**Hand-cranked pasta machine for the home**

**Who and why**
- Home cooks who make fresh egg pasta at a table. They want even sheets, and noodles of equal width, without a motor.

**What it does**
- Rolls dough into sheets at least 130 mm wide.
- Sheet thickness runs from 2.5 mm or more down to 0.5 mm or less, in at least seven repeatable steps, and is even across the width.
- The thickness is changed with one hand and less than 20 N, and doesn't creep under firm dough.
- Cuts the full sheet into noodles of 2 mm and 6 mm, each within 0.3 mm.

**Use**
- Hand force at the crank: 50 N at most with firm dough.
- About 40 sessions a year for 10 years, some 300 turns each.
- Floury, slightly damp kitchen. Brushed clean dry; it needn't survive the sink or the dishwasher.
- Everything that touches dough suits EC 1935/2004.

**Size and mass**
- Largest single piece when put away: 230 × 145 × 145 mm.
- Mass, complete without clamp: 3.3 kg at most.

**Must fit**
- Our existing table clamp. Its arm hooks into a 13 mm hole on the crank's side, centred 33 mm above the table, and pulls down with up to 1,000 N.
- The machine stands with its crank side at the table's edge, so the crank may swing past it.

**Business**
- 100,000 a year.
- Factory cost: 18 euros at most, for a shop price near 60 euros.

**Our shop**
- We make sheet-metal kitchenware and have a turning shop.
- We have no welding line.
- Assembly staff are trained in a day, so nothing may need setting or shimming by hand.

## Design

## What the dough asks for

The brief gives a hand force but no torque. I take 4.5 N m for rolling firm dough and 3 N m for cutting, to be confirmed with dough. At 50 N the crank then needs a throw of at least 90 mm. I choose 106 mm: 4.5 / 0.106 = 42 N.

Dough also pushes the rollers apart. I allow 450 N at each end, again an estimate. The clamp adds 1,000 N down one leg.

## Layout: what goes in the cupboard

| Question | Chosen | Rejected, and why |
|---|---|---|
| Where the cutters go | A head that slides onto the body's front | Fixed to the body: about 200 mm deep, against 145 |
| Setting the gap | One eccentric shaft through the adjustable roller | A screw slide at each end: two settings to match by hand |
| Gearing the smooth rollers | Two rows of teeth, half a tooth apart | One row: contact ratio 0.68 at the widest gap, so the drive drops out between teeth |
| Smooth rollers | Tube with pressed-in plugs | Solid bar: about 0.6 kg more, so 3.6 kg against 3.3 |
| Sides | 1.5 mm pressed steel, 11.8 kg/m² | 3 mm zinc castings: 20 kg/m², and bearing seats to machine |

The cost aim settles the sides, and also moulded acetal bushes instead of ball bearings.

Two side plates stand 148 mm apart on a shallow base. Shouldered tie rods space them, so tightening the nuts sets the width. The smooth rollers lie side by side, 102 mm above the table, and the sheet drops between the legs. When sheets are rolled, the grip dips below the table top on each turn, which the place at the table's edge allows.

## A gap that stays parallel

Rollers are 25 mm across and 145 mm long, with a 1.8 mm wall. Under 900 N spread along it, a tube bows about 0.02 mm.

The eccentric's offset is 1.35 mm, so half a turn moves the gap by 2.7 mm, from 0.1 to 2.8 mm empty. Dough takes up 0.175 mm of bearing play, which gives about 0.28 to 2.97 mm. Nine holes over that half turn give nine settings. The steps are uneven, at most about 0.5 mm; I accept that for one moving shaft.

A 3 mm pin in the dial holds the setting. Dough can turn the shaft with 900 × 1.35 = 1.2 N m, or 81 N on the pin at 15 mm radius. The cook pulls the dial out 2.5 mm against a spring; the pin sits 1.9 mm deep, so it clears by 0.6 mm. The spring gives about 12 N at rest and 16 N pulled.

The shaft's dial end must be held outside the gears. A bent strip, the brace, bridges them, seats on the tie rods' necks and carries the shaft. It also holds the nine index holes, which saves a piece.

## Gears whose centres move

The centres run from 25.1 to 27.8 mm. Gears of module 2.5 with ten teeth and 30.8 mm tips still overlap by 3 mm at the widest gap. One row has a contact path of 5.05 mm against a base pitch of 7.38 mm, hence 0.68, or 0.64 with play taken up. Two staggered rows give about 1.3. The stagger comes free: teeth stand 9° off the flat in the bore, and the outer gear is the same piece turned over.

## Getting the dough off again

A 0.2 mm spring blade bears under each smooth roller, riveted to a stiff angle bar. The adjustable roller dips 1.35 mm halfway through its travel, which raises its blade's force from about 12 to about 31 N.

Each cutting pair has 18 mm rollers on 17 mm centres, so square-edged lands enter the mate's grooves by 1 mm and shear the sheet. Lands are 0.15 mm narrower than the noodle and grooves 0.15 mm wider, which leaves 0.15 mm a side. One bush, between collar and gear, places each cutter with 0.15 mm of float. Combs lift noodles off the groove floors.

## Holding the head and the table

Tongues on the head slide into lips on the body. Both taper by 3°, so the head's weight takes out side play. There is no catch.

The clamp's hook pulls on a 3 mm clamp plate behind the crank-side cover, as long as the leg's foot flange and standing on it. With the hook in the side plate itself, local yield in the notch beside that flange may start between 260 and 670 N. The clamp plate has 16 mm of height under its hole; as a beam resting on its two ends it sees 500 × 24 / 128 = 94 MPa. Two pressed pips keep it clear of the flange's bend, and a rivet through each holds it to the side plate.

From there the load reaches a 24 × 3 mm foot plate at the ends of the flange, 22 mm inside the feet: 500 × 22 / 36 = 306 MPa. Across the screw holes 19 mm of width is left, which makes it 500 × 22 / 28.5 = 386 MPa. S355 would yield there, so the foot plates are S500MC.

## Pieces, materials, processes

At 100,000 a year dies and moulds pay, and each asks something of the shape.

| Pieces | Material | Process and its demand |
|---|---|---|
| Side and end plates | DC01, chromed | Blank, draw, pierce; one thickness |
| Base, covers | Stainless 430 | Blank, draw, buff; walls that never narrow toward the mouth |
| Guards, scraper bars | Stainless 430 | Progressive die; one bend radius a strip |
| Combs; scrapers | Stainless 304; spring 301 | Progressive die |
| Foot plates, clamp plate; brace | S500MC; S235, both nickelled | Progressive die; the clamp plate's rivet holes drilled, being narrower than it is thick; the brace's shaft and rod holes reamed in one jig |
| Roller tubes | Stainless 304 | Cut, bore, grind |
| Plugs, cutters, rods | Stainless 303 | Turn; sockets broached |
| Eccentric shaft | C45 | Grind, turn in offset jaws |
| Gears | Sintered steel | Press and sinter; straight walls |
| Dial | Zinc, chromed | Die cast; draft, even walls |
| Dial cap | Stainless 430 | Blank, cup, trim |
| Crank | S355, chromed | Upset, bend, trim |
| Bushes, washer; grip and its cap | Acetal; PP | Injection mould |
| Feet | NBR | Compression mould |

Bought: screws, nuts, clinch nuts, standoffs, rivets, E-clips, dowel, the grip's push-on washer, and the dial's washer and nut. The dial's spring is coiled to size.

Strips carry end tabs that drop into slots in the plates. The slots are slightly askew, so a thin tab bears on both sides without a weld or a screw.

## Building it

1. Press the plugs into the tubes. Slip the washer onto the adjustable roller's hub, and slide the eccentric shaft through that roller.
2. Stand bush, tie rods and rollers in the dial-side plate. Press on the four gears while the rollers' free ends rest on anvils.
3. Rivet the clamp plate to the crank-side plate while a fixture presses it down on the foot flange. Add riveted scrapers and guards, close with the crank-side plate, then fit brace and nuts.
4. Fit base, foot plates with feet, covers, and dial.
5. Build the head the same way from its gear-end plate, and slide it on. Fit the grip and plug in the crank.

Nothing is set by hand.

## Check against the brief

- **Sheet width, 130 mm:** met; rollers 145, cutters 144.
- **Thickness:** the gap meets 2.5 to 0.5 mm in seven steps by calculation, with 0.28 to 2.97 mm under dough and nine settings. The dough's spring-back and evenness to be tested.
- **Changing it, under 20 N:** met by calculation, 16 N. The pin stops creep.
- **Noodles within 0.3 mm:** missed by the strip at each edge of the sheet, which may be narrower, or up to 0.9 mm wider. All others are within 0.15 mm. The sheet's own rolled edge bounds those two strips, so the cutters can't size them: will the buyer accept them outside the limit?
- **Hand force, 50 N:** 42 N if 4.5 N m is enough for dough and bush friction together; test with dough. Above 5.3 N m the crank's throw must grow.
- **Ten years' use:** to be tested, chiefly bush wear.
- **Dry cleaning:** not shown; try whether a brush reaches the scrapers and combs. Gears and eccentric shaft are plain greased steel, so washing would rust them. Whether grease protects them in a damp kitchen needs a humidity test before release.
- **Food contact:** to be tested. Dough meets stainless steel, chrome and acetal.
- **Largest piece:** met; the body is 207.5 × 130.5 × 130 mm, against 230 × 145 × 145.
- **Mass, 3.3 kg:** met, about 3.0 kg.
- **Clamp:** the hole fits. The 1,000 N is met by calculation: 94 MPa in the clamp plate and 386 MPa in the foot plate, both of steel that yields at 500 MPa. Test this first.
- **Cost, 18 euros:** not costed; a sum over all pieces and assembly is due before release. Pressed sides, acetal bushes, the double-duty brace and identical gears serve it.
- **Shop limits:** no welds, no shims: met. Training in a day isn't shown; time a trial build with new staff.

Other weak spots: the notch at a tongue's root may start to yield at about 3.8 N m, against 3 in use; if dough asks for more, that root needs more metal. The head relies on its taper, so a pull at the crank must be tried; if the head lifts, it needs a catch. Comb pressure rests on a small overbend, which isn't in the model yet, and may vanish at the end of the die's scatter; work out an overbend larger than that scatter, and feel it on first samples.

design.py (build123d, millimetres) builds the pieces and their assembly, and ends with product, the parts list, where each made piece names the folder of its shop programs. Its other words: bodies: what moves as one, the first standing still; joins: how the copies of a body hold; joints: a tree, each at 0 in the pose drawn; flexible: thin and springy; stops: copies that meet at the end of a range; couples: gears, screws, belts and cables; followers: pushed along until they touch; springs: their two ends; order: each copy with the way it comes from, and how far; show: about six seconds of the product at work; comes_out: pulls right out; pushed: stays until it is moved on; bends: pressed aside as the other moves; edge: stands at a table's edge; yearly: how many are made in a year; spec: the ratings, loads, sizes and flows of such a product. Part 1 of 2:

FILE: design.py
"""Hand-cranked pasta machine with a slide-on double cutter.

Pieces that stand across the machine are drawn in side view: their X is the product's y, their Y its z and their Z its x.
"""
from collections import namedtuple
from math import acos, asin, atan2, cos, degrees, hypot, pi, radians, sin, sqrt, tan

from build123d import *


LOW = (Align.CENTER, Align.CENTER, Align.MIN)
HIGH = (Align.CENTER, Align.CENTER, Align.MAX)
# A bent strip: the corners of its middle line, thickness, inside radius, its end tabs as (leg, distance along it), and the way their slots are askew
Strip = namedtuple("Strip", "points t r tabs hand", defaults=[1])
# A spur gear: thick is the tooth at the pitch circle, neck what is left of that at the root
Gear = namedtuple("Gear", "module teeth tip root thick neck width bore flat")


def polar(r, angle, centre=(0, 0)):
    return centre[0] + r * cos(radians(angle)), centre[1] + r * sin(radians(angle))


# Base
BASE_L, BASE_W, BASE_CORNER, BASE_T, BASE_R = 195, 125, 10, 0.8, 1.6
BASE_TOP, BASE_H, BASE_FLARE = 9, 7, 2.5
CROWN_W, CROWN_H, CROWN_L, CROWN_RAMP = 62, 3, 146, 6
SCREW_X, SCREW_Y, SCREW_HOLE = 81, 16, 5
FOOT_X, FOOT_Y, FOOT_W, FOOT_H = 79, 46, 20, 3.2
STUD_D, STUD_HEAD, STUD_H, TREAD = 6, 7.4, 1.7, 5
FOOT_T, FOOT_PLATE_W = 3, 24  # it carries the table clamp's 1000 N to the feet
FOOT_HIGH, FOOT_LOW = BASE_TOP - BASE_T - FOOT_T / 2, FOOT_H + FOOT_T / 2
FOOT_END = FOOT_Y + FOOT_W / 2
FOOT_PLATE = Strip([(-FOOT_END, FOOT_LOW), (-36, FOOT_LOW), (-30, FOOT_HIGH), (30, FOOT_HIGH), (36, FOOT_LOW), (FOOT_END, FOOT_LOW)], FOOT_T, 1.5 * FOOT_T, [])

# Side plates and covers
HALF = 74  # from the middle to the inner face of a plate
PLATE_T, PLATE_R, RIM = 1.5, 1.5, 5.5
BOSS_R, BOSS_H, BOSS_FLANK = 12, 0.5, 1.2  # the pressed field that carries the rollers
COVER_T, COVER_R, COVER_GAP = 0.6, 2.4, 0.3
COVER_SEAT, COVER_H = 2.5, 14  # a cover's edge and face, over the plate's inner face
SHOULDER, SLANT = (-26, 130), 30  # the body's front edge slopes down and forward from here
ON_SLANT = Pos(*SHOULDER) * Rot(0, 0, 270 - SLANT)
CLAMP_AT, CLAMP_HOLE, CLAMP_SEAT = (0, 33), 15, 13
# The clamp plate stands on the foot flange, notched over the clinch nuts and the screws' tips; the side plate's wide rivet holes let it come down on the flange
CLAMP_T, CLAMP_TOP, CLAMP_GAP, CLAMP_PIP, CLAMP_RIVET_HOLE = 3, 44, 1.6, 6, 2.3
CLAMP_NOTCH_W, CLAMP_NOTCH_H, CLAMP_RIVETS = 9, 3.2, [(-17, 33), (17, 33)]
SOCKET_HOLE, PLUNGE, DIMPLE_LAND, SCREW_SUNK = 15, 1, 0.3, 0.15
BODY_SCREW, DIAL_SCREW, HEAD_SCREW = (-11, 92.5), (0, 70), (-70.5, 150)
STANDOFF_D, STANDOFF_L = 4.2, 12
FLANGE_W, FLANGE_H, CLINCH_HOLE = 48, 13, 5.4  # the foot flange
LIP_FROM, LIP_TO, LIP_H, LIP_GAP, LIP_END = 3, 30, 7, PLATE_T + 0.4, 3
LIP_TAPER = 3  # the lips close in downward, so that the head wedges in them without play
TONGUE_L, TONGUE_STOP, TONGUE_ROOT, TONGUE_LEAD, HEAD_GAP, RELIEF = 28, 11, 16, 1.2, 4.5, 2.5


def on_slant(down, out):
    """The point so far down the body's front edge and so far in front of it."""
    return tuple((ON_SLANT * Pos(down, -out)).position)[:2]


# Outlines as (y, z, corner radius); the legs run on below the base and are cut off there
BODY = [(-33, -10, 5), (-25.5, 82, 30), (*on_slant(34, 0), 5), (*SHOULDER, 5), (47, 130, 5), (68, 112, 5), (68, 81, 16), (26, 77, 12), (33, -10, 5)]
HEAD = [(*on_slant(28, HEAD_GAP), 8), (-137, 125, 8), (-116, 162, 5), (-49, 162, 6), (*on_slant(-14, HEAD_GAP), 7)]

# Rods: their shoulders space the plates, and the plain necks of their ends locate plates and brace
ROD_D, ROD_THREAD, ROD_PITCH, ROD_END, ROD_NECK, ROD_HOLE = 8, 5, 0.8, 8, 1.2, 5.1
BODY_RODS = [(59.5, 102), (-24, 102)]

# Bearings
SOCKET_BORE, PIN_BORE, BUSH_COLLAR, BUSH_L, BUSH_PLAY = 14, 8, 0.8, 3, 0.2
BARB, BARB_AT, BARB_L = 0.3, PLATE_T + 0.1, 0.3
SOCKET_SEAT, PIN_SEAT, SOCKET_FLANGE, PIN_FLANGE, BUSH_TIGHT = 16, 11, 18.5, 13.5, 0.09
END_PLAY, WASHER_D = 0.4, 22
BOSS_AT = HALF - BOSS_H
ROLL_END = BOSS_AT - BUSH_COLLAR - END_PLAY / 2
SOCKET_D, JOURNAL_D = SOCKET_BORE - BUSH_PLAY, PIN_BORE - BUSH_PLAY
DRIVE_D, DRIVE_DEPTH, KEYWAY_L, KEYWAY_W, KEYWAY_DEPTH = 8.2, 18, 10.8, 3.6, 15.4  # the crank's socket

# Smooth rollers
ROLLER_D, ROLLER_BORE, ROLLER_AT, ROLLER_TURN = 25, 21.4, (34, 102), 55
GAP_MIN, GAP_MAX, SETTINGS = 0.1, 2.8, 9  # dough takes up the bearings' play, and the sheet comes out 0.3 to 3 thick
THROW = (GAP_MAX - GAP_MIN) / 2
DIAL_AT = (ROLLER_AT[0] - ROLLER_D - GAP_MIN - THROW, ROLLER_AT[1])
IDLER_AT = (DIAL_AT[0] + THROW, DIAL_AT[1])  # drawn at the narrowest gap
PLUG_D, PLUG_L, PLUG_TIGHT, PLUG_BORE, HUB_HOLE = 22, 10, 0.04, 9, 18
ROLLER_SOCKET = 85.5
SHAFT_BORE, SHAFT_PLAY, SHAFT_FLAT, SHAFT_START, SHAFT_END = 6, 0.1, 2.2, -78, 108.5
ECCENTRIC_D = PLUG_BORE - 0.05
ECCENTRIC_FROM = 0.6 - BOSS_AT  # the dial's spring draws the far shoulder against the brace
# Each roller has two greased gears, half a tooth apart: one drives while the other changes teeth (contact ratio 1.3 at the widest gap).
# They are keyed by a flat, and lie captive between its shoulder and the brace
ROWS_AT, GEAR_HUB, GEAR_HUB_D, GEAR_TIGHT, ROOT_R = 76.8, 0.3, 17, 0.03, 1
ROLLER_GEAR = Gear(2.5, 10, 15.4, 9.45, 3.8, 3, 3.3, SOCKET_D - GEAR_TIGHT, 6.1)
STAGGER = 90 / ROLLER_GEAR.teeth  # from the flat to a tooth; the outer gear is turned over
ROWS_END = ROWS_AT + 2 * (ROLLER_GEAR.width + GEAR_HUB)
BRACE_AT, BRACE_T, BRACE_W, BRACE_DISC, BRACE_CORNER, BRACE_HOLE = ROWS_END + END_PLAY, 2, 20, 19, 3, 5.05
BRACE_LOW, BRACE_HIGH = HALF + PLATE_T + BRACE_T / 2, BRACE_AT + BRACE_T / 2
BRACE_REAR = 52  # the bend of the rear leg begins beyond the driving gear's tips
BRACE = Strip([(-30.5, BRACE_LOW), (-15.5, BRACE_LOW), (-15.5, BRACE_HIGH), (BRACE_REAR, BRACE_HIGH), (BRACE_REAR, BRACE_LOW), (64.7, BRACE_LOW)], BRACE_T, 0.8 * BRACE_T, [])

# Dial
DIAL_D, DIAL_NECK, DIAL_FROM, DIAL_TO, DIAL_WALL, DIAL_PULL = 43, 38, 88.5, 108.5, 2, 2.5
DIAL_BOSS, DIAL_HUB, DIAL_SEAT, DIAL_SEAT_L, DIAL_ROUND = 12, 10.2, 38, 10, 2
INDEX_R, INDEX_HOLE, PIN_D, PIN_L, PIN_SEAT_D, PIN_AT = 15, 3.3, 3, 10, 2.98, BRACE_AT + 0.1
INDEX_HOLES = [polar(INDEX_R, 180 * k / (SETTINGS - 1), DIAL_AT) for k in range(SETTINGS)]
CAP_T, CAP_R, CAP_PROUD, CAP_SKIRT, CAP_PLAY = 0.4, 1.6, 1.5, 2.5, 0.1
CAP_H = DIAL_SEAT_L + CAP_PROUD
# A thumb (40 N) pushes the cap in, and the flared tips of its four prongs click into a groove at the bottom of its seat
PRONG_W, PRONG_BARB, CATCH_D, CATCH_W, SEAT_LEAD = 4, 0.3, 38.8, 0.6, 0.3
WASHER_AT, WASHER_T, NUT_THREAD, SPRING_D, SPRING_WIRE = 101, 1.2, 4, 13, 1
SPRING_L = WASHER_AT - DIAL_FROM - DIAL_WALL

# Cutter head: the rollers lie in a row that rises toward the front
ON_HEAD = Pos(-47.5, 132) * Rot(0, 0, -10)
CUTTER_D, CUTTER_CORE, CUTTER_CENTRES, PAIR_PITCH = 18, 12, 17, 41
WIDE, NARROW, CUT_WIDTH, CUT_PLAY = 6, 2, 144, 0.15
CUT_END = HALF - BUSH_COLLAR - END_PLAY
CUTTER_SOCKET, CUTTER_PIN, NARROW_TURN = 87.5, 78, 140
# One bush places each cutter, between its collar and its gear: it floats no further than its lands clear their mates
COLLAR_AT, GEAR_AT = HALF - BUSH_COLLAR - CUT_PLAY / 2, HALF + BUSH_L + CUT_PLAY / 2
GEAR_W, CUTTER_FLAT, FLAT_AT, CUTTER_END = 6, 2.8, GEAR_AT - CUT_PLAY, 85.6
CLIP_AT, CLIP_GROOVE, CLIP_T, GROOVE_W = GEAR_AT + GEAR_W, 6, 0.7, 0.75  # for an E-clip DIN 6799 6
GROOVE_AT = CLIP_AT + CLIP_T - GROOVE_W
CUTTER_GEAR = Gear(1, 17, 9.5, 7.2, 1.4, 1.45, GEAR_W, JOURNAL_D + 0.06, CUTTER_FLAT + 0.03)
COMB_LEAN, COMB_T, COMB_TOOTH, COMB_PLAY = 25, 0.5, 8.5, 0.2


def on_head(forward, up=0):
    """The point so far in front of the first cutting roller and so far above the row."""
    return tuple((ON_HEAD * Pos(-forward, up)).position)[:2]


WIDE_AT, WIDE_MATE = on_head(0), on_head(CUTTER_CENTRES)
NARROW_AT, NARROW_MATE = on_head(PAIR_PITCH), on_head(PAIR_PITCH + CUTTER_CENTRES)
HEAD_RODS = [on_head(29, -11), on_head(73, -11)]

# Dimples in the covers as (place, hole, depth)
SCREW_DIMPLE = 3.2, COVER_H - COVER_T - STANDOFF_L
CRANK_SIDE_DIMPLES = [(BODY_SCREW, *SCREW_DIMPLE), (ROLLER_AT, SOCKET_HOLE, PLUNGE), (CLAMP_AT, CLAMP_HOLE, PLUNGE)]
DIAL_SIDE_DIMPLES = [(DIAL_SCREW, *SCREW_DIMPLE)]
GEAR_END_DIMPLES = [(HEAD_SCREW, *SCREW_DIMPLE)]
CRANK_END_DIMPLES = [*GEAR_END_DIMPLES, (WIDE_AT, SOCKET_HOLE, PLUNGE), (NARROW_AT, SOCKET_HOLE, PLUNGE)]

# Guards, scrapers and combs
GUARD_T, STRIP_END = 0.6, HALF - 0.1
TAB_W, TAB_END, TAB_LEAD = 4, HALF + 2.8, 1
SLOT_W, SLOT_PLAY, SLOT_LENGTHS = PLATE_T, 0.08, (4.2, 4.7)  # a strip's first slot places it, the longer one takes the scatter of its bends
REAR_GUARD = Strip([(29.5, 114.5), (33, 117), (49.5, 123), (64.5, 109.5), (64.5, 94)], GUARD_T, 1, [(1, 8), (2, 10)])
FRONT_GUARD = Strip([(5, 115.7), (-8, 123), (-26, 121), on_slant(27, -4.5)], GUARD_T, 1, [(0, 7), (2, 7)])
HEAD_REAR_GUARD = Strip([(-52, 142.5), (-49.5, 145), on_slant(-9, 9.5), on_slant(-6, 7.5), on_slant(12, 7.5)], GUARD_T, 1, [(3, 12), (1, 8)])
HEAD_MIDDLE_GUARD = Strip([(-64, 147), (-68, 153.5), (-87, 156), (-94, 149)], GUARD_T, 1, [(1, 12), (2, 5.5)])
HEAD_FRONT_GUARD = Strip([(-105, 153.5), (-113.5, 158.5), (-129.5, 130.5), (-122.5, 127)], GUARD_T, 1, [(0, 4), (1, 18)])
SPRUNG = -1  # the slots of scraper bars and combs are askew the other way, so that the roller's push seats the tabs in them
BLADE_T, BLADE_LOW, BAR_T = 0.2, -16.7, 1.2
BAR_LOW = BLADE_LOW - (BLADE_T + BAR_T) / 2
SCRAPER = Strip([(0, -ROLLER_D / 2 - 0.095), (14.5, BLADE_LOW), (22.5, BLADE_LOW)], BLADE_T, 1.2, [])
SCRAPER_BAR = Strip([(15.2, BAR_LOW), (24, BAR_LOW), (27.5, -9.7)], BAR_T, BAR_T, [(0, 3.5), (1, 4.8)], SPRUNG)
RIVET_D, RIVET_HOLE, RIVET_AT, RIVET_PITCH, RIVET_COUNT = 2, 2.1, 19, 32, 5
RIVETS = [RIVET_PITCH * (k - (RIVET_COUNT - 1) / 2) for k in range(RIVET_COUNT)]
COMB_TIP = polar(CUTTER_CORE / 2 + COMB_T / 2 + 0.005, 180 + COMB_LEAN)
COMB_HEEL = polar(16, 270 + COMB_LEAN, COMB_TIP)
COMB = Strip([COMB_TIP, COMB_HEEL, (COMB_HEEL[0] + 7.5, COMB_HEEL[1])], COMB_T, 1, [(0, 12), (1, 4.5)], SPRUNG)
FLIP = Rot(0, 180, 0)
SCRAPERS = [Pos(*ROLLER_AT), Pos(*DIAL_AT) * FLIP]
WIDE_COMBS = [ON_HEAD, ON_HEAD * Pos(-CUTTER_CENTRES, 0) * FLIP]
NARROW_COMBS = [ON_HEAD * Pos(-PAIR_PITCH, 0), ON_HEAD * Pos(-PAIR_PITCH - CUTTER_CENTRES, 0) * FLIP]
BODY_STRIPS = [(REAR_GUARD, Pos()), (FRONT_GUARD, Pos()), *((SCRAPER_BAR, place) for place in SCRAPERS)]
HEAD_STRIPS = [(HEAD_REAR_GUARD, Pos()), (HEAD_MIDDLE_GUARD, Pos()), (HEAD_FRONT_GUARD, Pos()), *((COMB, place) for place in WIDE_COMBS + NARROW_COMBS)]

# Crank
CRANK_D, CRANK_THROW, CRANK_BEND, CRANK_R, CRANK_TURN = 8, 106, 65, 14, 235
CRANK_NOSE, CRANK_NECK, CRANK_HANDLE = 7, 49, 87
CRANK_TIP = KEYWAY_DEPTH + (DRIVE_D - CRANK_NOSE) / 2 - CUTTER_SOCKET
CRANK_KNEE = CRANK_NECK + CRANK_THROW / tan(radians(CRANK_BEND))
KEY_L, KEY_SPAN, KEY_T, KEY_ROOT, DENT_R = 11, 10.6, 3.4, 3.7, 2.5  # the two pinched keys are upset and trimmed
DENT_AT = KEY_ROOT, KEY_T / 2 + DENT_R
GRIP_FROM, GRIP_NOSE, GRIP_CONE, GRIP_BARREL, GRIP_END = 14, 17.5, 23.5, 44, 10.5
GRIP_D, GRIP_TAPER, GRIP_RIBS, RIB_R, END_D, RECESS_D, RECESS = 25, 0.5, 8, 1.5, 22.5, 15, 2
GRIP_WALL, GRIP_BORE, GRIP_BEARING, GRIP_SEAT, GRIP_SEAT_L, BEAD = 2.3, 8.3, 13, 20, 6, 0.4
GRIP_L = GRIP_CONE + GRIP_BARREL


def outline(corners, inset=0):
    with BuildSketch() as sketch:
        Polygon(*[c[:2] for c in corners], align=None)
        for y, z, r in corners:
            fillet(sketch.vertices().sort_by_distance((y, z, 0))[0], r)
        if inset:
            offset(amount=-inset)
    face = sketch.face()
    return face if face.normal_at().Z > 0 else -face


def pan(corners, inset, floor, top, r):
    """A solid on an outline, from floor to top, with the floor's edge rounded."""
    with BuildPart() as part:
        extrude(Pos(0, 0, floor) * outline(corners, inset), top - floor, dir=(0, 0, 1))
        fillet(part.faces().filter_by(Plane.XY).sort_by_distance((0, 0, floor + (floor - top) * 99))[0].edges(), r)
    return part.part


def strip_section(strip):
    with BuildSketch() as sketch:
        with BuildLine():
            FilletPolyline(*strip.points, radius=strip.r + strip.t / 2)
        trace(line_width=strip.t)
    return sketch.sketch


def tabs(strip):
    """Where the strip's end tabs lie."""
    legs = [(strip.points[leg], strip.points[leg + 1], along) for leg, along in strip.tabs]
    return [Pos(*p) * Rot(0, 0, degrees(atan2(q[1] - p[1], q[0] - p[0]))) * Pos(along, 0) for p, q, along in legs]


def slots(strips):
    """The slots as (place, length). Each is askew, so that its thinner tab bears on both sides of it."""
    skew = lambda t: degrees(asin((SLOT_W - SLOT_PLAY) / hypot(TAB_W, t)) - atan2(t, TAB_W))
    return [(place * tab * Rot(0, 0, strip.hand * skew(strip.t)), length) for strip, place in strips for tab, length in zip(tabs(strip), SLOT_LENGTHS)]


def turned(*points):
    """A solid of revolution about Z from (radius, z) corners."""
    with BuildPart() as part:
        with BuildSketch(Plane.XZ):
            Polygon(*points, align=None)
        revolve(axis=Axis.Z)
    return part.part


def crown(drop):
    """The low arch in the base between the legs, or its underside."""
    r = (CROWN_W**2 / 4 + CROWN_H**2) / (2 * CROWN_H)
    end, top, foot = CROWN_L / 2 - drop / 4, r - drop, r - drop - CROWN_H - 0.5
    with BuildPart() as part:
        add(Pos(0, 0, BASE_TOP + CROWN_H - r) * Rot(0, -90, 0) * turned((0, -end), (foot, -end), (top, CROWN_RAMP - end), (top, end - CROWN_RAMP), (foot, end), (0, end)))
        split(bisect_by=Plane.XY.offset(BASE_TOP - drop - 0.2), keep=Keep.TOP)
    return part.part


def base_form(drop, reach=0):
    """All that lies under the base's top face, or under its underside; reach runs the flared rim on."""
    rim, edge = BASE_TOP - BASE_H + BASE_T - drop, BASE_FLARE + drop
    with BuildPart() as part:
        with BuildSketch(Plane.XY.offset(rim)):
            RectangleRounded(BASE_L + 2 * reach, BASE_W + 2 * reach, BASE_CORNER + reach)
        extrude(amount=-5)
        with BuildSketch(Plane.XY.offset(rim)):
            RectangleRounded(BASE_L - 2 * edge, BASE_W - 2 * edge, BASE_CORNER - edge)
        extrude(amount=BASE_H - BASE_T)
        fillet(part.edges().group_by(Axis.Z)[-1], 2 * BASE_R + BASE_T - drop)
        fillet(part.faces().filter_by(Plane.XY).sort_by(Axis.Z)[1].inner_wires()[0].edges(), BASE_R + drop)
        add(crown(drop))
    return part.part


def make_base():
    with BuildPart() as base:
        add(base_form(0))
        add(base_form(BASE_T, 1), mode=Mode.SUBTRACT)
        with GridLocations(2 * SCREW_X, 2 * SCREW_Y, 2, 2):
            Cylinder(SCREW_HOLE / 2, 2 * BASE_TOP, align=LOW, mode=Mode.SUBTRACT)
    return base.part


def make_foot_plate():
    with BuildPart() as plate:
        with BuildSketch(Plane.YZ):
            add(strip_section(FOOT_PLATE))
        extrude(amount=FOOT_PLATE_W / 2, both=True)
        for x, y, d in ((SCREW_X - FOOT_X, SCREW_Y, SCREW_HOLE), (0, FOOT_Y, STUD_D)):
            with Locations((x, -y), (x, y)):
                Hole(d / 2)
    return plate.part


def make_foot():
    neck = FOOT_H + FOOT_T
    with BuildPart() as foot:
        with BuildSketch():
            RectangleRounded(FOOT_W, FOOT_W, 4)
        extrude(amount=FOOT_H)
        with GridLocations(TREAD, 0, 3, 1):
            Box(1, FOOT_W, 0.6, align=LOW, mode=Mode.SUBTRACT)
        with GridLocations(0, TREAD, 1, 3):
            Box(FOOT_W, 1, 0.6, align=LOW, mode=Mode.SUBTRACT)
        add(turned((0, FOOT_H), (STUD_D / 2, FOOT_H), (STUD_D / 2, neck), (STUD_HEAD / 2, neck), (STUD_HEAD / 2, neck + 0.5), (STUD_D / 2 - 0.5, neck + STUD_H), (0, neck + STUD_H)))
    return foot.part


def along_slant(down):
    """The plane across the body's front edge: x points forward, y outward, z up the edge."""
    origin = Vector(on_slant(down, 0))
    return Plane(origin, Vector(on_slant(down, 1)) - origin, Vector(on_slant(down - 1, 0)) - origin)


def boss(level):
    """The field that is pressed in round both rollers, from this level of the plate."""
    with BuildPart() as part:
        for z, r in ((level, BOSS_R), (level - BOSS_H, BOSS_R - BOSS_FLANK)):
            with BuildSketch(Plane.XY.offset(z)), Locations(((DIAL_AT[0] + ROLLER_AT[0]) / 2, ROLLER_AT[1])):
                SlotCenterToCenter(ROLLER_AT[0] - DIAL_AT[0], 2 * r)
        loft(ruled=True)
    return part.part


def along_lip(section):
    """A section across the lip's lower end, run up to its mouth."""
    plane, length = along_slant(LIP_TO), LIP_TO - LIP_FROM
    return Solid.extrude(plane * section.face(), plane.z_dir * length + Vector(0, 0, length * tan(radians(LIP_TAPER))))


def tongue_edge(down):
    """How far out a tongue reaches, so far down the slant: its corners lie in the round of the lip."""
    return LIP_H + (LIP_TO - down) * tan(radians(LIP_TAPER)) + sqrt(LIP_GAP**2 - PLATE_T**2) / 2 - 0.01

def side_plate_form():
    """A side plate before piercing: rim, foot flange, the rollers' field, and the lip that takes the cutter head."""
    flat = BASE_TOP + PLATE_T + PLATE_R
    with BuildPart() as plate:
        add(pan(BODY, 0, 0, RIM, PLATE_R + PLATE_T))
        add(pan(BODY, PLATE_T, PLATE_T, RIM, PLATE_R), mode=Mode.SUBTRACT)
        split(bisect_by=Plane.XZ.offset(-BASE_TOP), keep=Keep.BOTTOM)
        with Locations((0, BASE_TOP)):
            Box(FLANGE_W + 2 * PLATE_T, 2 * (flat + 0.5 - BASE_TOP), RIM, align=LOW, mode=Mode.SUBTRACT)
        with BuildSketch(Plane.YZ):
            add(strip_section(Strip([(flat + 2, PLATE_T / 2), (BASE_TOP + PLATE_T / 2, PLATE_T / 2), (BASE_TOP + PLATE_T / 2, FLANGE_H)], PLATE_T, PLATE_R, [])))
        extrude(amount=FLANGE_W / 2, both=True)
        add(boss(0))
        add(boss(PLATE_T), mode=Mode.SUBTRACT)
        with BuildSketch(mode=Mode.PRIVATE) as lip:
            with BuildLine():
                back, front = -PLATE_T / 2, LIP_GAP + PLATE_T / 2
                Line((back, PLATE_T + PLATE_R), (back, LIP_H))
                TangentArc((back, LIP_H), (front, LIP_H), tangent=(0, 1))
                Line((front, LIP_H), (front, LIP_END))
            trace(line_width=PLATE_T)
        add(along_lip(lip.sketch))
    return plate.part


def end_plate_form():
    """An end plate of the cutter head before piercing: rim, and the tapered tongue with its stop and lead-in."""
    middle = LIP_GAP / 2
    with BuildPart() as plate:
        add(pan(HEAD, 0, 0, RIM, PLATE_R + PLATE_T))
        add(pan(HEAD, PLATE_T, PLATE_T, RIM, PLATE_R), mode=Mode.SUBTRACT)
        with Locations(ON_SLANT * Pos(-RELIEF, 0)):
            Box(2 * TONGUE_L, TONGUE_ROOT, RIM, align=(Align.MIN, Align.MAX, Align.MIN), mode=Mode.SUBTRACT)
        with BuildSketch(along_slant(TONGUE_L)):
            add(strip_section(Strip([(TONGUE_ROOT + 1, PLATE_T / 2), (middle, PLATE_T / 2), (middle, TONGUE_STOP)], PLATE_T, PLATE_R, [])))
        extrude(amount=TONGUE_L)
        with BuildSketch(Plane(ON_SLANT * Rot(90, 0, 0))):
            lead = TONGUE_L - TONGUE_LEAD
            Polygon((LIP_FROM, tongue_edge(LIP_FROM)), (lead, tongue_edge(lead)), (TONGUE_L, tongue_edge(lead) - TONGUE_LEAD), (TONGUE_L, TONGUE_STOP), (LIP_FROM, TONGUE_STOP), align=None)
        extrude(amount=LIP_GAP, mode=Mode.SUBTRACT)
        with Locations(ON_SLANT * Pos(-RELIEF, -HEAD_GAP - PLATE_R - PLATE_T)):
            Box(RELIEF, TONGUE_ROOT - HEAD_GAP, PLATE_T, align=(Align.MIN, Align.MAX, Align.MIN))
    return plate.part


def pierced(form, holes, strips):
    with BuildPart() as plate:
        add(form)
        for centre, d in holes:
            with Locations(centre):
                Cylinder(d / 2, 2 * RIM, mode=Mode.SUBTRACT)
        for place, length in slots(strips):
            with Locations(place):
                Box(length, SLOT_W, 3 * PLATE_T, mode=Mode.SUBTRACT)
    return plate.part


def side_plate(holes):
    shared = [(ROLLER_AT, SOCKET_SEAT), *((p, ROD_HOLE) for p in BODY_RODS)]
    with BuildPart() as plate:
        add(pierced(side_plate_form(), shared + holes, BODY_STRIPS))
        with Locations(*[(y, BASE_TOP, SCREW_X - HALF) for y in (-SCREW_Y, SCREW_Y)]):
            Cylinder(CLINCH_HOLE / 2, 3 * PLATE_T, rotation=(90, 0, 0), mode=Mode.SUBTRACT)
    return plate.part


def end_plate(driver_seat):
    seats = [(WIDE_AT, driver_seat), (NARROW_AT, driver_seat), (WIDE_MATE, PIN_SEAT), (NARROW_MATE, PIN_SEAT)]
    holes = [(HEAD_SCREW, STANDOFF_D), *seats, *((p, ROD_HOLE) for p in HEAD_RODS)]
    return pierced(end_plate_form(), holes, HEAD_STRIPS)


def make_crank_side_plate():
    rivets = [(p, CLAMP_RIVET_HOLE) for p in CLAMP_RIVETS]
    return mirror(side_plate([(DIAL_AT, SHAFT_BORE), (BODY_SCREW, STANDOFF_D), (CLAMP_AT, CLAMP_HOLE), *rivets]), Plane.XY)


def make_dial_side_plate():
    return side_plate([(DIAL_AT, HUB_HOLE), (DIAL_SCREW, STANDOFF_D)])


def make_clamp_plate():
    """It takes the table clamp's hook; two half-sheared pips keep it clear of the foot flange's bend"""
    foot, end = BASE_TOP + PLATE_T, FLANGE_W / 2
    with BuildPart() as plate:
        extrude(outline([(-end, foot, 0.3), (end, foot, 0.3), (end, CLAMP_TOP, 3), (-end, CLAMP_TOP, 3)]), CLAMP_T, dir=(0, 0, 1))
        with Locations((-SCREW_Y, foot), (SCREW_Y, foot)):
            Box(CLAMP_NOTCH_W, 2 * CLAMP_NOTCH_H, 3 * CLAMP_T, mode=Mode.SUBTRACT)
        with Locations(CLAMP_AT):
            Cylinder(CLAMP_SEAT / 2, 3 * CLAMP_T, mode=Mode.SUBTRACT)
        with Locations(*[(*p, -CLAMP_GAP) for p in CLAMP_RIVETS]):
            Cylinder(CLAMP_PIP / 2, CLAMP_T, align=LOW)
        with Locations(*[(*p, CLAMP_T - CLAMP_GAP) for p in CLAMP_RIVETS]):
            Cylinder(CLAMP_PIP / 2, CLAMP_T, align=LOW, mode=Mode.SUBTRACT)
        with Locations(*CLAMP_RIVETS):
            Cylinder(RIVET_HOLE / 2, 3 * CLAMP_T, mode=Mode.SUBTRACT)
    return plate.part


def make_crank_end_plate():
    return mirror(end_plate(SOCKET_SEAT), Plane.XY)


def make_gear_end_plate():
    return end_plate(PIN_SEAT)


def cover_form(corners, dimples, drop, edge=COVER_SEAT):
    """All that lies within a cover's outside (drop 0) or inside; the dimples have flanks of 45 degrees."""
    face = COVER_H - drop
    with BuildPart() as part:
        add(pan(corners, PLATE_T + COVER_GAP + drop, face, edge, COVER_R + COVER_T - drop))
        for centre, hole, depth in dimples:
            r = hole / 2 + DIMPLE_LAND + drop * tan(pi / 8)
            with Locations((*centre, face)):
                Cone(r, r + depth, depth, align=HIGH, mode=Mode.SUBTRACT)
    return part.part


def cover(corners, dimples):
    with BuildPart() as part:
        add(cover_form(corners, dimples, 0))
        add(cover_form(corners, dimples, COVER_T), mode=Mode.SUBTRACT)
        split(bisect_by=Plane.XZ.offset(-BASE_TOP - COVER_GAP), keep=Keep.BOTTOM)
        for centre, hole, _ in dimples:
            with Locations(centre):
                Hole(hole / 2)
    return part.part


def make_crank_side_cover():
    return mirror(cover(BODY, CRANK_SIDE_DIMPLES), Plane.XY)


def make_dial_side_cover():
    """The ends of the curved slot stop the index pin; the small hole is the dial's mark"""
    with BuildPart() as part:
        add(cover(BODY, DIAL_SIDE_DIMPLES))
        with BuildSketch(Plane.XY.offset(COVER_H)):
            with Locations(DIAL_AT):
                Circle(DIAL_BOSS / 2 + 0.5)
            SlotArc(Edge.make_three_point_arc(*[polar(INDEX_R, a, DIAL_AT) for a in (0, 90, 180)]), INDEX_HOLE + 0.2)
            with Locations(polar(DIAL_NECK / 2 + 2, 90, DIAL_AT)):
                Circle(1)
        extrude(amount=-COVER_T, mode=Mode.SUBTRACT)
    return part.part


def make_crank_end_cover():
    return mirror(cover(HEAD, CRANK_END_DIMPLES), Plane.XY)


def make_gear_end_cover():
    return cover(HEAD, GEAR_END_DIMPLES)


def tab_outline():
    """A pair of tabs with tapered noses, as (across, along the strip) corners."""
    side = [(TAB_W / 2 - TAB_LEAD, -TAB_END), (TAB_W / 2, -HALF - PLATE_T), (TAB_W / 2, HALF + PLATE_T), (TAB_W / 2 - TAB_LEAD, TAB_END)]
    return side + [(-u, -v) for u, v in side]


def tabbed(strip):
    """A bent strip that lies between the plates, with its tabs at both ends."""
    with BuildPart() as part:
        extrude(strip_section(strip), STRIP_END, both=True)
        with BuildSketch(*[Plane(tab * Rot(90, 0, 0)) for tab in tabs(strip)]):
            Polygon(*tab_outline(), align=None)
        extrude(amount=strip.t / 2, both=True)
    return part.part


def make_rear_guard():
    return tabbed(REAR_GUARD)


def make_front_guard():
    return tabbed(FRONT_GUARD)


def make_head_rear_guard():
    return tabbed(HEAD_REAR_GUARD)


def make_head_middle_guard():
    return tabbed(HEAD_MIDDLE_GUARD)


def make_head_front_guard():
    return tabbed(HEAD_FRONT_GUARD)


def with_rivet_holes(strip):
    with BuildPart() as part:
        add(strip)
        with Locations(*[(RIVET_AT, BAR_LOW, z) for z in RIVETS]):
            Cylinder(RIVET_HOLE / 2, 3 * BAR_T, rotation=(90, 0, 0), mode=Mode.SUBTRACT)
    return part.part


def make_scraper():
    """The spring blade; its bar backs it along the whole roller"""
    return with_rivet_holes(extrude(strip_section(SCRAPER), ROLL_END, both=True))


def make_scraper_bar():
    return with_rivet_holes(tabbed(SCRAPER_BAR))


def grooves(noodle, driver=True):
    """The grooves of a cutting roller as (from, to); the last one of each roller runs out at its end."""
    starts = [-CUT_WIDTH / 2 + noodle * (2 * k + 1) for k in range(CUT_WIDTH // noodle // 2)]
    spans = [(z - CUT_PLAY / 2, z + noodle + CUT_PLAY / 2) for z in starts]
    spans[-1] = (spans[-1][0], CUT_END)
    return spans if driver else [(-b, -a) for a, b in reversed(spans)]


def comb_gaps(noodle):
    """The notches between a comb's teeth as (from, to)."""
    edges = [-HALF, *(z for a, b in grooves(noodle) for z in (a + COMB_PLAY, b - COMB_PLAY)), HALF]
    return list(zip(edges[::2], edges[1::2]))


def comb(noodle):
    with BuildPart() as part:
        add(tabbed(COMB))
        with BuildSketch(Plane(COMB_TIP, Vector(COMB_HEEL) - Vector(COMB_TIP), Vector(COMB_TIP))):
            for a, b in comb_gaps(noodle):
                with Locations((0, (a + b) / 2)):
                    Rectangle(2 * COMB_TOOTH, b - a)
        extrude(amount=COMB_T, both=True, mode=Mode.SUBTRACT)
    return part.part


def make_wide_comb():
    return comb(WIDE)


def make_narrow_comb():
    return comb(NARROW)


def rod(more):
    """A shouldered rod; its end at +Z is longer by so much."""
    with BuildPart() as part:
        Cylinder(ROD_D / 2, 2 * HALF)
        with Locations((0, 0, more / 2)):
            Cylinder(ROD_THREAD / 2, 2 * (HALF + ROD_END) + more)
        chamfer([part.edges().sort_by(Axis.Z)[k] for k in (0, -1)], 0.6)
    return part.part


def make_tie_rod():
    return rod(BRACE_T)


def make_cross_rod():
    return rod(0)


def tube(d, bore, length):
    with BuildPart() as part:
        Cylinder(d / 2, length, align=LOW)
        Hole(bore / 2)
    return part.part


def make_roller_washer():
    """It rides on the adjustable roller's hub and keeps dough out of the gears"""
    return tube(WASHER_D, SOCKET_BORE, BUSH_COLLAR)


def make_socket_bush():
    r, flange = SOCKET_SEAT / 2, SOCKET_FLANGE / 2
    with BuildPart() as bush:
        add(turned((0, -BUSH_COLLAR), (flange, -BUSH_COLLAR), (flange, 0), (r, 0), (r, BARB_AT), (r + BARB, BARB_AT), (r + BARB, BARB_AT + BARB_L), (r - 0.2, BUSH_L), (0, BUSH_L)))
        Hole(SOCKET_BORE / 2)
    return bush.part


def make_journal_bush():
    """The flange lies captive between plate and roller"""
    with BuildPart() as bush:
        Cylinder(PIN_FLANGE / 2, BUSH_COLLAR, align=HIGH)
        Cylinder((PIN_SEAT + BUSH_TIGHT) / 2, BUSH_L, align=LOW)
        chamfer(bush.edges().sort_by(Axis.Z)[-1], 0.3)
        Hole(PIN_BORE / 2)
    return bush.part


def socket():
    """What is taken out of a roller's end for the crank; the mouth lies at z = 0."""
    with BuildPart() as part:
        add(turned((0, 0), (DRIVE_D / 2, 0), (DRIVE_D / 2, DRIVE_DEPTH), (0, DRIVE_DEPTH + DRIVE_D / 2 / tan(radians(70)))))
        Box(KEYWAY_L, KEYWAY_W, KEYWAY_DEPTH, align=LOW)
    return part.part


def flat(height, start):
    """What is milled away for a flat, so high over the axis and from z = start on."""
    return Solid.make_box(5, 20, 30, Plane((height, -10, start)))


def make_roller_tube():
    with BuildPart() as roller:
        Cylinder(ROLLER_D / 2, 2 * ROLL_END)
        chamfer(roller.edges().filter_by(GeomType.CIRCLE), 0.3)
        Hole(ROLLER_BORE / 2)
        with Locations((0, 0, PLUG_L / 2 - ROLL_END), (0, 0, ROLL_END - PLUG_L / 2)):
            Cylinder(PLUG_D / 2, PLUG_L, mode=Mode.SUBTRACT)
    return roller.part


def plug(hub_l):
    """A plug for the roller's end, with its face at z = 0 and its hub above."""
    r, hub = (PLUG_D + PLUG_TIGHT) / 2, SOCKET_D / 2
    return turned((0, -PLUG_L), (r - 0.4, -PLUG_L), (r, 0.4 - PLUG_L), (r, 0), (hub, 0), (hub, hub_l - 0.4), (hub - 0.4, hub_l), (0, hub_l))


def make_socket_plug():
    with BuildPart() as part:
        add(plug(ROLLER_SOCKET - ROLL_END))
        add(Pos(0, 0, ROLLER_SOCKET - ROLL_END) * FLIP * socket(), mode=Mode.SUBTRACT)
    return part.part


def make_gear_plug():
    with BuildPart() as part:
        add(plug(ROWS_END - ROLL_END))
        add(flat(ROLLER_GEAR.flat, ROWS_AT - ROLL_END), mode=Mode.SUBTRACT)
        Hole(PLUG_BORE / 2)
    return part.part


def make_bearing_plug():
    with BuildPart() as part:
        add(plug(BUSH_COLLAR))
        Hole(PLUG_BORE / 2)
    return part.part


def make_eccentric_shaft():
    """The adjustable roller's plugs run on it in food-grade grease"""
    r, tip = (SHAFT_BORE - SHAFT_PLAY) / 2, NUT_THREAD / 2
    with BuildPart() as shaft:
        add(turned((0, SHAFT_START), (r - 0.4, SHAFT_START), (r, SHAFT_START + 0.4), (r, WASHER_AT), (tip, WASHER_AT), (tip, SHAFT_END - 0.5), (tip - 0.5, SHAFT_END), (0, SHAFT_END)))
        with Locations((THROW, 0, ECCENTRIC_FROM)):
            Cylinder(ECCENTRIC_D / 2, BRACE_AT - ECCENTRIC_FROM, align=LOW)
        add(flat(SHAFT_FLAT, BRACE_AT + BRACE_T), mode=Mode.SUBTRACT)
    return shaft.part


def gear(g, first=0):
    """Involute teeth of 20 degrees, the first one at this angle, and a bore with a flat toward +X."""
    pitch = g.module * g.teeth / 2
    base = pitch * cos(radians(20))
    involute = lambda r: tan(acos(base / r)) - acos(base / r)
    half = lambda r: degrees(g.thick / (2 * pitch) + involute(pitch) - involute(r))
    radii = [base + (g.tip - base) * f for f in (0, 0.1, 0.3, 0.6, 1)]
    with BuildSketch() as tooth:
        with BuildLine():
            for side in (1, -1):
                Spline(*[polar(r, side * half(r)) for r in radii])
                Line(polar(base, side * half(base)), (g.root - 0.5, side * g.neck / 2))
            Line(polar(g.tip, half(g.tip)), polar(g.tip, -half(g.tip)))
            Line((g.root - 0.5, g.neck / 2), (g.root - 0.5, -g.neck / 2))
        make_face()
    with BuildPart() as part:
        with BuildSketch():
            Circle(g.root)
            with PolarLocations(0, g.teeth, first):
                add(tooth.sketch)
            add(d_hole(g.bore, g.flat), mode=Mode.SUBTRACT)
        extrude(amount=g.width)
    return part.part


def d_hole(d, flat_at):
    with BuildSketch() as sketch:
        Circle(d / 2)
        split(bisect_by=Plane.YZ.offset(flat_at), keep=Keep.BOTTOM)
    return sketch.sketch


def make_roller_gear():
    """Its roots are rounded, and its low hub keeps the two rows of teeth apart."""
    with BuildPart() as part:
        add(gear(ROLLER_GEAR, STAGGER))
        fillet([e for e in part.edges().filter_by(Axis.Z) if abs(hypot(e.center().X, e.center().Y) - ROLLER_GEAR.root) < 0.01], ROOT_R)
        with Locations((0, 0, ROLLER_GEAR.width)):
            Cone(GEAR_HUB_D / 2 + GEAR_HUB, GEAR_HUB_D / 2, GEAR_HUB, align=LOW)
        extrude(d_hole(ROLLER_GEAR.bore, ROLLER_GEAR.flat), 2 * ROLLER_GEAR.width, mode=Mode.SUBTRACT)
    return part.part


def make_cutter_gear():
    return gear(CUTTER_GEAR)


def make_brace():
    """It bridges the gears, carries the eccentric shaft and is the dial's hole ring"""
    with BuildPart() as brace:
        with BuildSketch(Plane.XZ.offset(-DIAL_AT[1])):
            add(strip_section(BRACE))
        extrude(amount=BRACE_W / 2, both=True)
        ends = brace.edges().filter_by(Axis.Z).group_by(Axis.X)
        chamfer(ends[0] + ends[-1], BRACE_CORNER)
        with BuildSketch(Plane.XY.offset(BRACE_AT)):
            with Locations(DIAL_AT):
                Circle(BRACE_DISC)
        extrude(amount=BRACE_T)
        for places, d in (([DIAL_AT], SHAFT_BORE), (BODY_RODS, BRACE_HOLE), (INDEX_HOLES, INDEX_HOLE)):
            with Locations(places):
                Cylinder(d / 2, 2 * BRACE_AT, align=LOW, mode=Mode.SUBTRACT)
    return brace.part

def dial_room():
    """The dial's hollow; the dial's back face lies at z = 0."""
    top, hub = DIAL_TO - DIAL_FROM, WASHER_AT - DIAL_PULL - DIAL_FROM
    with BuildPart() as room:
        add(turned((0, hub), (DIAL_HUB / 2 - 0.2, hub), (DIAL_HUB / 2, DIAL_WALL), (DIAL_NECK / 2 - DIAL_WALL, DIAL_WALL), (DIAL_SEAT / 2 - 0.5, top - DIAL_SEAT_L),
                   (DIAL_SEAT / 2, top - DIAL_SEAT_L), (DIAL_SEAT / 2, top), (0, top)))
        fillet(room.edges().filter_by(GeomType.CIRCLE).group_by(Axis.Z)[0], 0.4)
        with Locations((-INDEX_R, 0)):
            Cone(3.9, 3.6, PIN_AT + PIN_L - DIAL_FROM, align=LOW, mode=Mode.SUBTRACT)
    return room.part


def dial_hole():
    return Pos(0, 0, BRACE_AT + BRACE_T - DIAL_FROM) * d_hole(SHAFT_BORE, SHAFT_FLAT + SHAFT_PLAY / 2)

def make_dial():
    top, boss = DIAL_TO - DIAL_FROM, BRACE_AT + BRACE_T - DIAL_FROM
    with BuildPart() as dial:
        add(turned((0, boss), (DIAL_BOSS / 2 - 0.1, boss), (DIAL_BOSS / 2, -0.5), (DIAL_BOSS / 2 + 0.3, 0), (DIAL_NECK / 2, 0), (DIAL_D / 2 - 0.05, top - 2 * DIAL_ROUND), (DIAL_D / 2, top - DIAL_ROUND), (DIAL_D / 2, top), (0, top)))
        fillet(dial.edges().filter_by(GeomType.CIRCLE).group_by(Axis.Z)[-1], DIAL_ROUND - 0.05)
        add(dial_room(), mode=Mode.SUBTRACT)
        with Locations((0, 0, top - DIAL_SEAT_L)):
            Cylinder(CATCH_D / 2, CATCH_W, align=LOW, mode=Mode.SUBTRACT)
        chamfer(dial.faces().sort_by(Axis.Z)[-1].inner_wires()[0].edges(), SEAT_LEAD)
        extrude(dial_hole(), top, mode=Mode.SUBTRACT)
        with Locations((0, 0, -1)), PolarLocations(DIAL_NECK / 2, SETTINGS, 90, 180, endpoint=True):  # one tick a setting
            Cone(0.65, 0.45, 10, rotation=(0, 8, 0), align=LOW, mode=Mode.SUBTRACT)
        with Locations((-INDEX_R, 0)):
            Hole(PIN_SEAT_D / 2)
    return dial.part


def cap_form(drop):
    """All that lies within the cap's outside (drop 0) or inside. The mouth is flared at 45 degrees, and its square-cut edge is the lead-in."""
    wall = (DIAL_SEAT - CAP_PLAY) / 2 - drop
    r, z = DIAL_SEAT / 2 + PRONG_BARB - drop / sqrt(2), (CAP_T - drop) / sqrt(2)
    with BuildPart() as part:
        add(turned((0, 0), *([(r - z, 0)] if z else []), (r, z), (wall, z + r - wall), (wall, CAP_H - drop), (0, CAP_H - drop)))
        fillet(part.edges().filter_by(GeomType.CIRCLE).sort_by(Axis.Z)[-2], CAP_T + drop)
        fillet(part.edges().sort_by(Axis.Z)[-1], CAP_R + CAP_T - drop)
    return part.part


def make_dial_cap():
    """Nothing pulls on it in use; its prongs are ramped both ways, so that it can be prised out to reach the nut"""
    with BuildPart() as cap:
        add(cap_form(0))
        add(cap_form(CAP_T), mode=Mode.SUBTRACT)
        with GridLocations(DIAL_SEAT + PRONG_W, DIAL_SEAT + PRONG_W, 2, 2):
            Box(DIAL_SEAT, DIAL_SEAT, CAP_H - CAP_SKIRT, align=LOW, mode=Mode.SUBTRACT)
    return cap.part


def make_dial_spring():
    return tube(SPRING_D, SPRING_D - 2 * SPRING_WIRE, SPRING_L)


def cutter(noodle, driver):
    """Square-edged lands enter the mate's grooves and shear the sheet."""
    start, d = (-CUTTER_SOCKET, SOCKET_D) if driver else (-CUTTER_PIN, JOURNAL_D)
    edges = [-CUT_END, *(z for span in grooves(noodle, driver) for z in span), CUT_END]
    lands = [(a, b) for a, b in zip(edges[::2], edges[1::2]) if b > a]
    with BuildPart() as roller:
        with BuildSketch(Plane.XZ):
            for r, a, b in [(d / 2, start, -CUT_END), (CUTTER_CORE / 2, -CUT_END, COLLAR_AT), (JOURNAL_D / 2, COLLAR_AT, CUTTER_END), *((CUTTER_D / 2, a, b) for a, b in lands)]:
                with Locations((0, a)):
                    Rectangle(r, b - a, align=Align.MIN)
            with Locations((CLIP_GROOVE / 2, GROOVE_AT)):
                Rectangle(JOURNAL_D, GROOVE_W, align=Align.MIN, mode=Mode.SUBTRACT)
        revolve(axis=Axis.Z)
        chamfer([roller.edges().sort_by(Axis.Z)[k] for k in (0, -1)], 0.4)
        add(flat(CUTTER_FLAT, FLAT_AT), mode=Mode.SUBTRACT)
        if driver:
            add(Pos(0, 0, start) * socket(), mode=Mode.SUBTRACT)
    return roller.part


def make_wide_driver():
    return cutter(WIDE, True)


def make_wide_follower():
    return cutter(WIDE, False)


def make_narrow_driver():
    return cutter(NARROW, True)


def make_narrow_follower():
    return cutter(NARROW, False)


def make_crank():
    """The tip lies at the origin, the rod runs along -Z and the arm toward +X. The keys bear flat on the keyways, and end inside the socket."""
    with BuildPart() as tip:
        with BuildSketch():
            Rectangle(KEY_SPAN, KEY_T)
            Circle(CRANK_D / 2)
            with GridLocations(2 * DENT_AT[0], 2 * DENT_AT[1], 2, 2):
                Circle(DENT_R, mode=Mode.SUBTRACT)
        extrude(amount=-KEY_L)
        add(turned((0, 0), (CRANK_NOSE / 2, 0), (KEY_SPAN / 2, (CRANK_NOSE - KEY_SPAN) / 2), (KEY_SPAN / 2, -KEY_L), (0, -KEY_L)), mode=Mode.INTERSECT)
    with BuildPart() as crank:
        with BuildLine(Plane.XZ):
            FilletPolyline((0, -KEY_L), (0, -CRANK_NECK), (CRANK_THROW, -CRANK_KNEE), (CRANK_THROW, -CRANK_KNEE - CRANK_HANDLE), radius=CRANK_R)
        with BuildSketch(Plane.XY.offset(-KEY_L)):
            Circle(CRANK_D / 2)
        sweep()
        chamfer(crank.edges().sort_by(Axis.Z)[0], 0.5)
        add(tip.part)
    return crank.part


def bead(play):
    """The snap between grip and cap as (radius, z) corners, from its tip to the seam at z = 0."""
    r, z = GRIP_SEAT / 2 - play, -GRIP_SEAT_L
    return [(r, z), (r + BEAD, z + 1.5), (r + BEAD, z + 2), (r, z + 2 + BEAD), (r + 0.05, 0)]


def grip_room():
    """The grip's hollow round its bearing sleeve; the nose lies at z = 0."""
    bore, sleeve, floor = GRIP_BORE / 2, GRIP_BORE / 2 + 1.4, 3.5
    with BuildPart() as room:
        add(turned((0, 0), (bore - 0.05, 0), (bore + 0.08, GRIP_BEARING), (sleeve, GRIP_BEARING), (sleeve + 0.15, floor), (GRIP_NOSE / 2 + 0.6 - GRIP_WALL, floor),
                   (GRIP_D / 2 - GRIP_TAPER - GRIP_WALL - 0.2, GRIP_CONE), *[(r, GRIP_L + z) for r, z in bead(0)], (0, GRIP_L)))
        fillet(room.edges().filter_by(GeomType.CIRCLE).group_by(Axis.Z)[1], 0.5)
    return room.part


def make_grip():
    r = GRIP_D / 2
    with BuildPart() as grip:
        add(turned((0, 0), (GRIP_NOSE / 2, 0), (r - GRIP_TAPER, GRIP_CONE), (r, GRIP_L), (0, GRIP_L)))
        fillet(grip.edges().sort_by(Axis.Z)[0], 1)
        with Locations((0, 0, GRIP_L)), PolarLocations(r - 0.75, GRIP_RIBS):
            Cone(RIB_R - 0.3, RIB_R + 0.3, GRIP_BARREL - 0.5, align=HIGH)
        add(grip_room(), mode=Mode.SUBTRACT)
    return grip.part


def grip_cap_room():
    """The ring-shaped hollow of the grip's cap, and its bearing for the rod's end; the seam lies at z = 0."""
    seat, floor, end = GRIP_SEAT / 2 - 1.2, GRIP_END - RECESS - GRIP_WALL, GRIP_FROM + GRIP_L
    with BuildPart() as room:
        add(turned((0, -GRIP_SEAT_L), (seat, -GRIP_SEAT_L), (seat - 0.2, floor), (GRIP_BORE / 2 + 1.7, floor), (GRIP_BORE / 2 + 1.5, 0), (0, 0)))
        Cone(GRIP_BORE / 2 + 0.04, GRIP_BORE / 2 - 0.04, CRANK_HANDLE + 0.3 - end, align=LOW)
        fillet(room.edges().filter_by(GeomType.CIRCLE).filter_by_position(Axis.Z, 1, GRIP_END), 0.5)
    return room.part


def make_grip_cap():
    with BuildPart() as cap:
        add(turned((0, -GRIP_SEAT_L), *bead(0.03), (GRIP_D / 2, 0), (END_D / 2, GRIP_END), (RECESS_D / 2, GRIP_END),
                   (RECESS_D / 2 - 0.1, GRIP_END - RECESS), (0.8, GRIP_END - RECESS), (0, GRIP_END - RECESS - 0.6)))
        fillet(cap.edges().filter_by(GeomType.CIRCLE).group_by(Axis.Z)[-1].sort_by(SortBy.RADIUS)[-1], 1)
        add(grip_cap_room(), mode=Mode.SUBTRACT)
    return cap.part


# Bought parts
def make_nut(d, flats, height):
    with BuildPart() as nut:
        with BuildSketch():
            RegularPolygon(flats / 2, 6, major_radius=False)
            Circle(d / 2, mode=Mode.SUBTRACT)
        extrude(amount=height)
    return nut.part


def make_screw(d, length, head):
    """A cross-recess screw, with the head's (radius, z) corners."""
    with BuildPart() as screw:
        add(turned((0, -length), (d / 2, -length), *head))
        with Locations((0, 0, head[-1][1])):
            for angle in (0, 90):
                Box(d, d / 4, d / 3, rotation=(0, 0, angle), align=HIGH, mode=Mode.SUBTRACT)
    return screw.part


def make_dowel():
    with BuildPart() as pin:
        Cylinder(PIN_D / 2, PIN_L, align=LOW)
        chamfer(pin.edges().filter_by(GeomType.CIRCLE), 0.3)
    return pin.part


def make_rivet(grip=BLADE_T + BAR_T):
    r = RIVET_D / 2
    head = [(r, 0), (1.75, 0), (1.45, 0.65), (0.8, 1.1), (0, 1.2)]
    return turned(*[(x, -grip - z) for x, z in reversed(head)], *head)


def make_e_clip():
    with BuildPart() as clip:
        add(tube(12, CLIP_GROOVE, CLIP_T))
        Box(12, 5.3, CLIP_T, align=(Align.MIN, Align.CENTER, Align.MIN), mode=Mode.SUBTRACT)
    return clip.part


def make_push_on_washer():
    return tube(15, CRANK_D - 0.2, 0.4)


def make_clinch_nut():
    return turned((2, -0.9), (CLINCH_HOLE / 2, -0.9), (CLINCH_HOLE / 2, 0), (3.95, 0), (3.95, 2), (2, 2))


def at(x, place=(0, 0), turn=0, outward=False):
    """A place in side view, x along the rollers; outward turns a piece over on the crank side."""
    return Plane.YZ.location * Pos(*place, x) * Rot(0, 0, turn) * (Rot(180, 0, 0) if outward and x < 0 else Pos())


def meshed(turn, driver, follower, g):
    """The turn of a gear that meshes with one at this turn."""
    return 2 * degrees(atan2(follower[1] - driver[1], follower[0] - driver[0])) + 180 - turn + 180 / g.teeth


IDLER_TURN = meshed(ROLLER_TURN + STAGGER, ROLLER_AT, IDLER_AT, ROLLER_GEAR) - STAGGER
CUTTERS = [(WIDE_AT, CRANK_TURN), (WIDE_MATE, meshed(CRANK_TURN, WIDE_AT, WIDE_MATE, CUTTER_GEAR)),
           (NARROW_AT, NARROW_TURN), (NARROW_MATE, meshed(NARROW_TURN, NARROW_AT, NARROW_MATE, CUTTER_GEAR))]
ROLLERS = [(ROLLER_AT, ROLLER_TURN), (IDLER_AT, IDLER_TURN)]
ON_CRANK = at(CRANK_TIP, WIDE_AT, CRANK_TURN)
ON_GRIP = ON_CRANK * Pos(CRANK_THROW, 0, -CRANK_KNEE - GRIP_FROM) * FLIP
SIDES, OUTER = (-1, 1), HALF + PLATE_T

if __name__ == "__main__":
    foot_plate, foot, scraper, wide_comb, narrow_comb = make_foot_plate(), make_foot(), make_scraper(), make_wide_comb(), make_narrow_comb()
    tie_rod, cross_rod, socket_bush, journal_bush = make_tie_rod(), make_cross_rod(), make_socket_bush(), make_journal_bush()
    roller_tube, gear_plug, roller_gear, cutter_gear = make_roller_tube(), make_gear_plug(), make_roller_gear(), make_cutter_gear()
    scraper_bar, nut, clinch_nut, rivet, e_clip = make_scraper_bar(), make_nut(ROD_THREAD, 8, 4.7), make_clinch_nut(), make_rivet(), make_e_clip()
    base_screw = make_screw(4, 8, [(2, 0), (4, 0), (4, 1.4), (2.45, 3.1), (0, 3.1)])
    cover_screw = make_screw(3, 8, [(1.5, -1.65), (2.75, -0.4), (2.75, 0), (0, 0)])
    standoff, clamp_rivet = tube(STANDOFF_D, 3, STANDOFF_L), make_rivet(PLATE_T + CLAMP_T)
    screws = [(sx * SCREW_X, sy * SCREW_Y) for sx in SIDES for sy in SIDES]
    cover_screws = [(-1, BODY_SCREW), (1, DIAL_SCREW), (-1, HEAD_SCREW), (1, HEAD_SCREW)]
    assembly = Compound(children=[
        Pos() * make_base(),  # Base-1
        *[Rot(0, 0, turn) * Pos(FOOT_X, 0) * foot_plate for turn in (180, 0)],  # Foot plate
        *[Pos(sx * FOOT_X, sy * FOOT_Y) * foot for sx in SIDES for sy in SIDES],  # Foot
        *[Pos(*p, FOOT_HIGH - FOOT_T / 2) * FLIP * base_screw for p in screws],  # Base screw
        *[Pos(*p, BASE_TOP + PLATE_T) * clinch_nut for p in screws],  # Clinch nut
        at(-HALF) * make_crank_side_plate(),  # Crank side plate-1
        at(HALF) * make_dial_side_plate(),  # Dial side plate-1
        at(-OUTER - CLAMP_GAP) * FLIP * make_clamp_plate(),  # Clamp plate-1
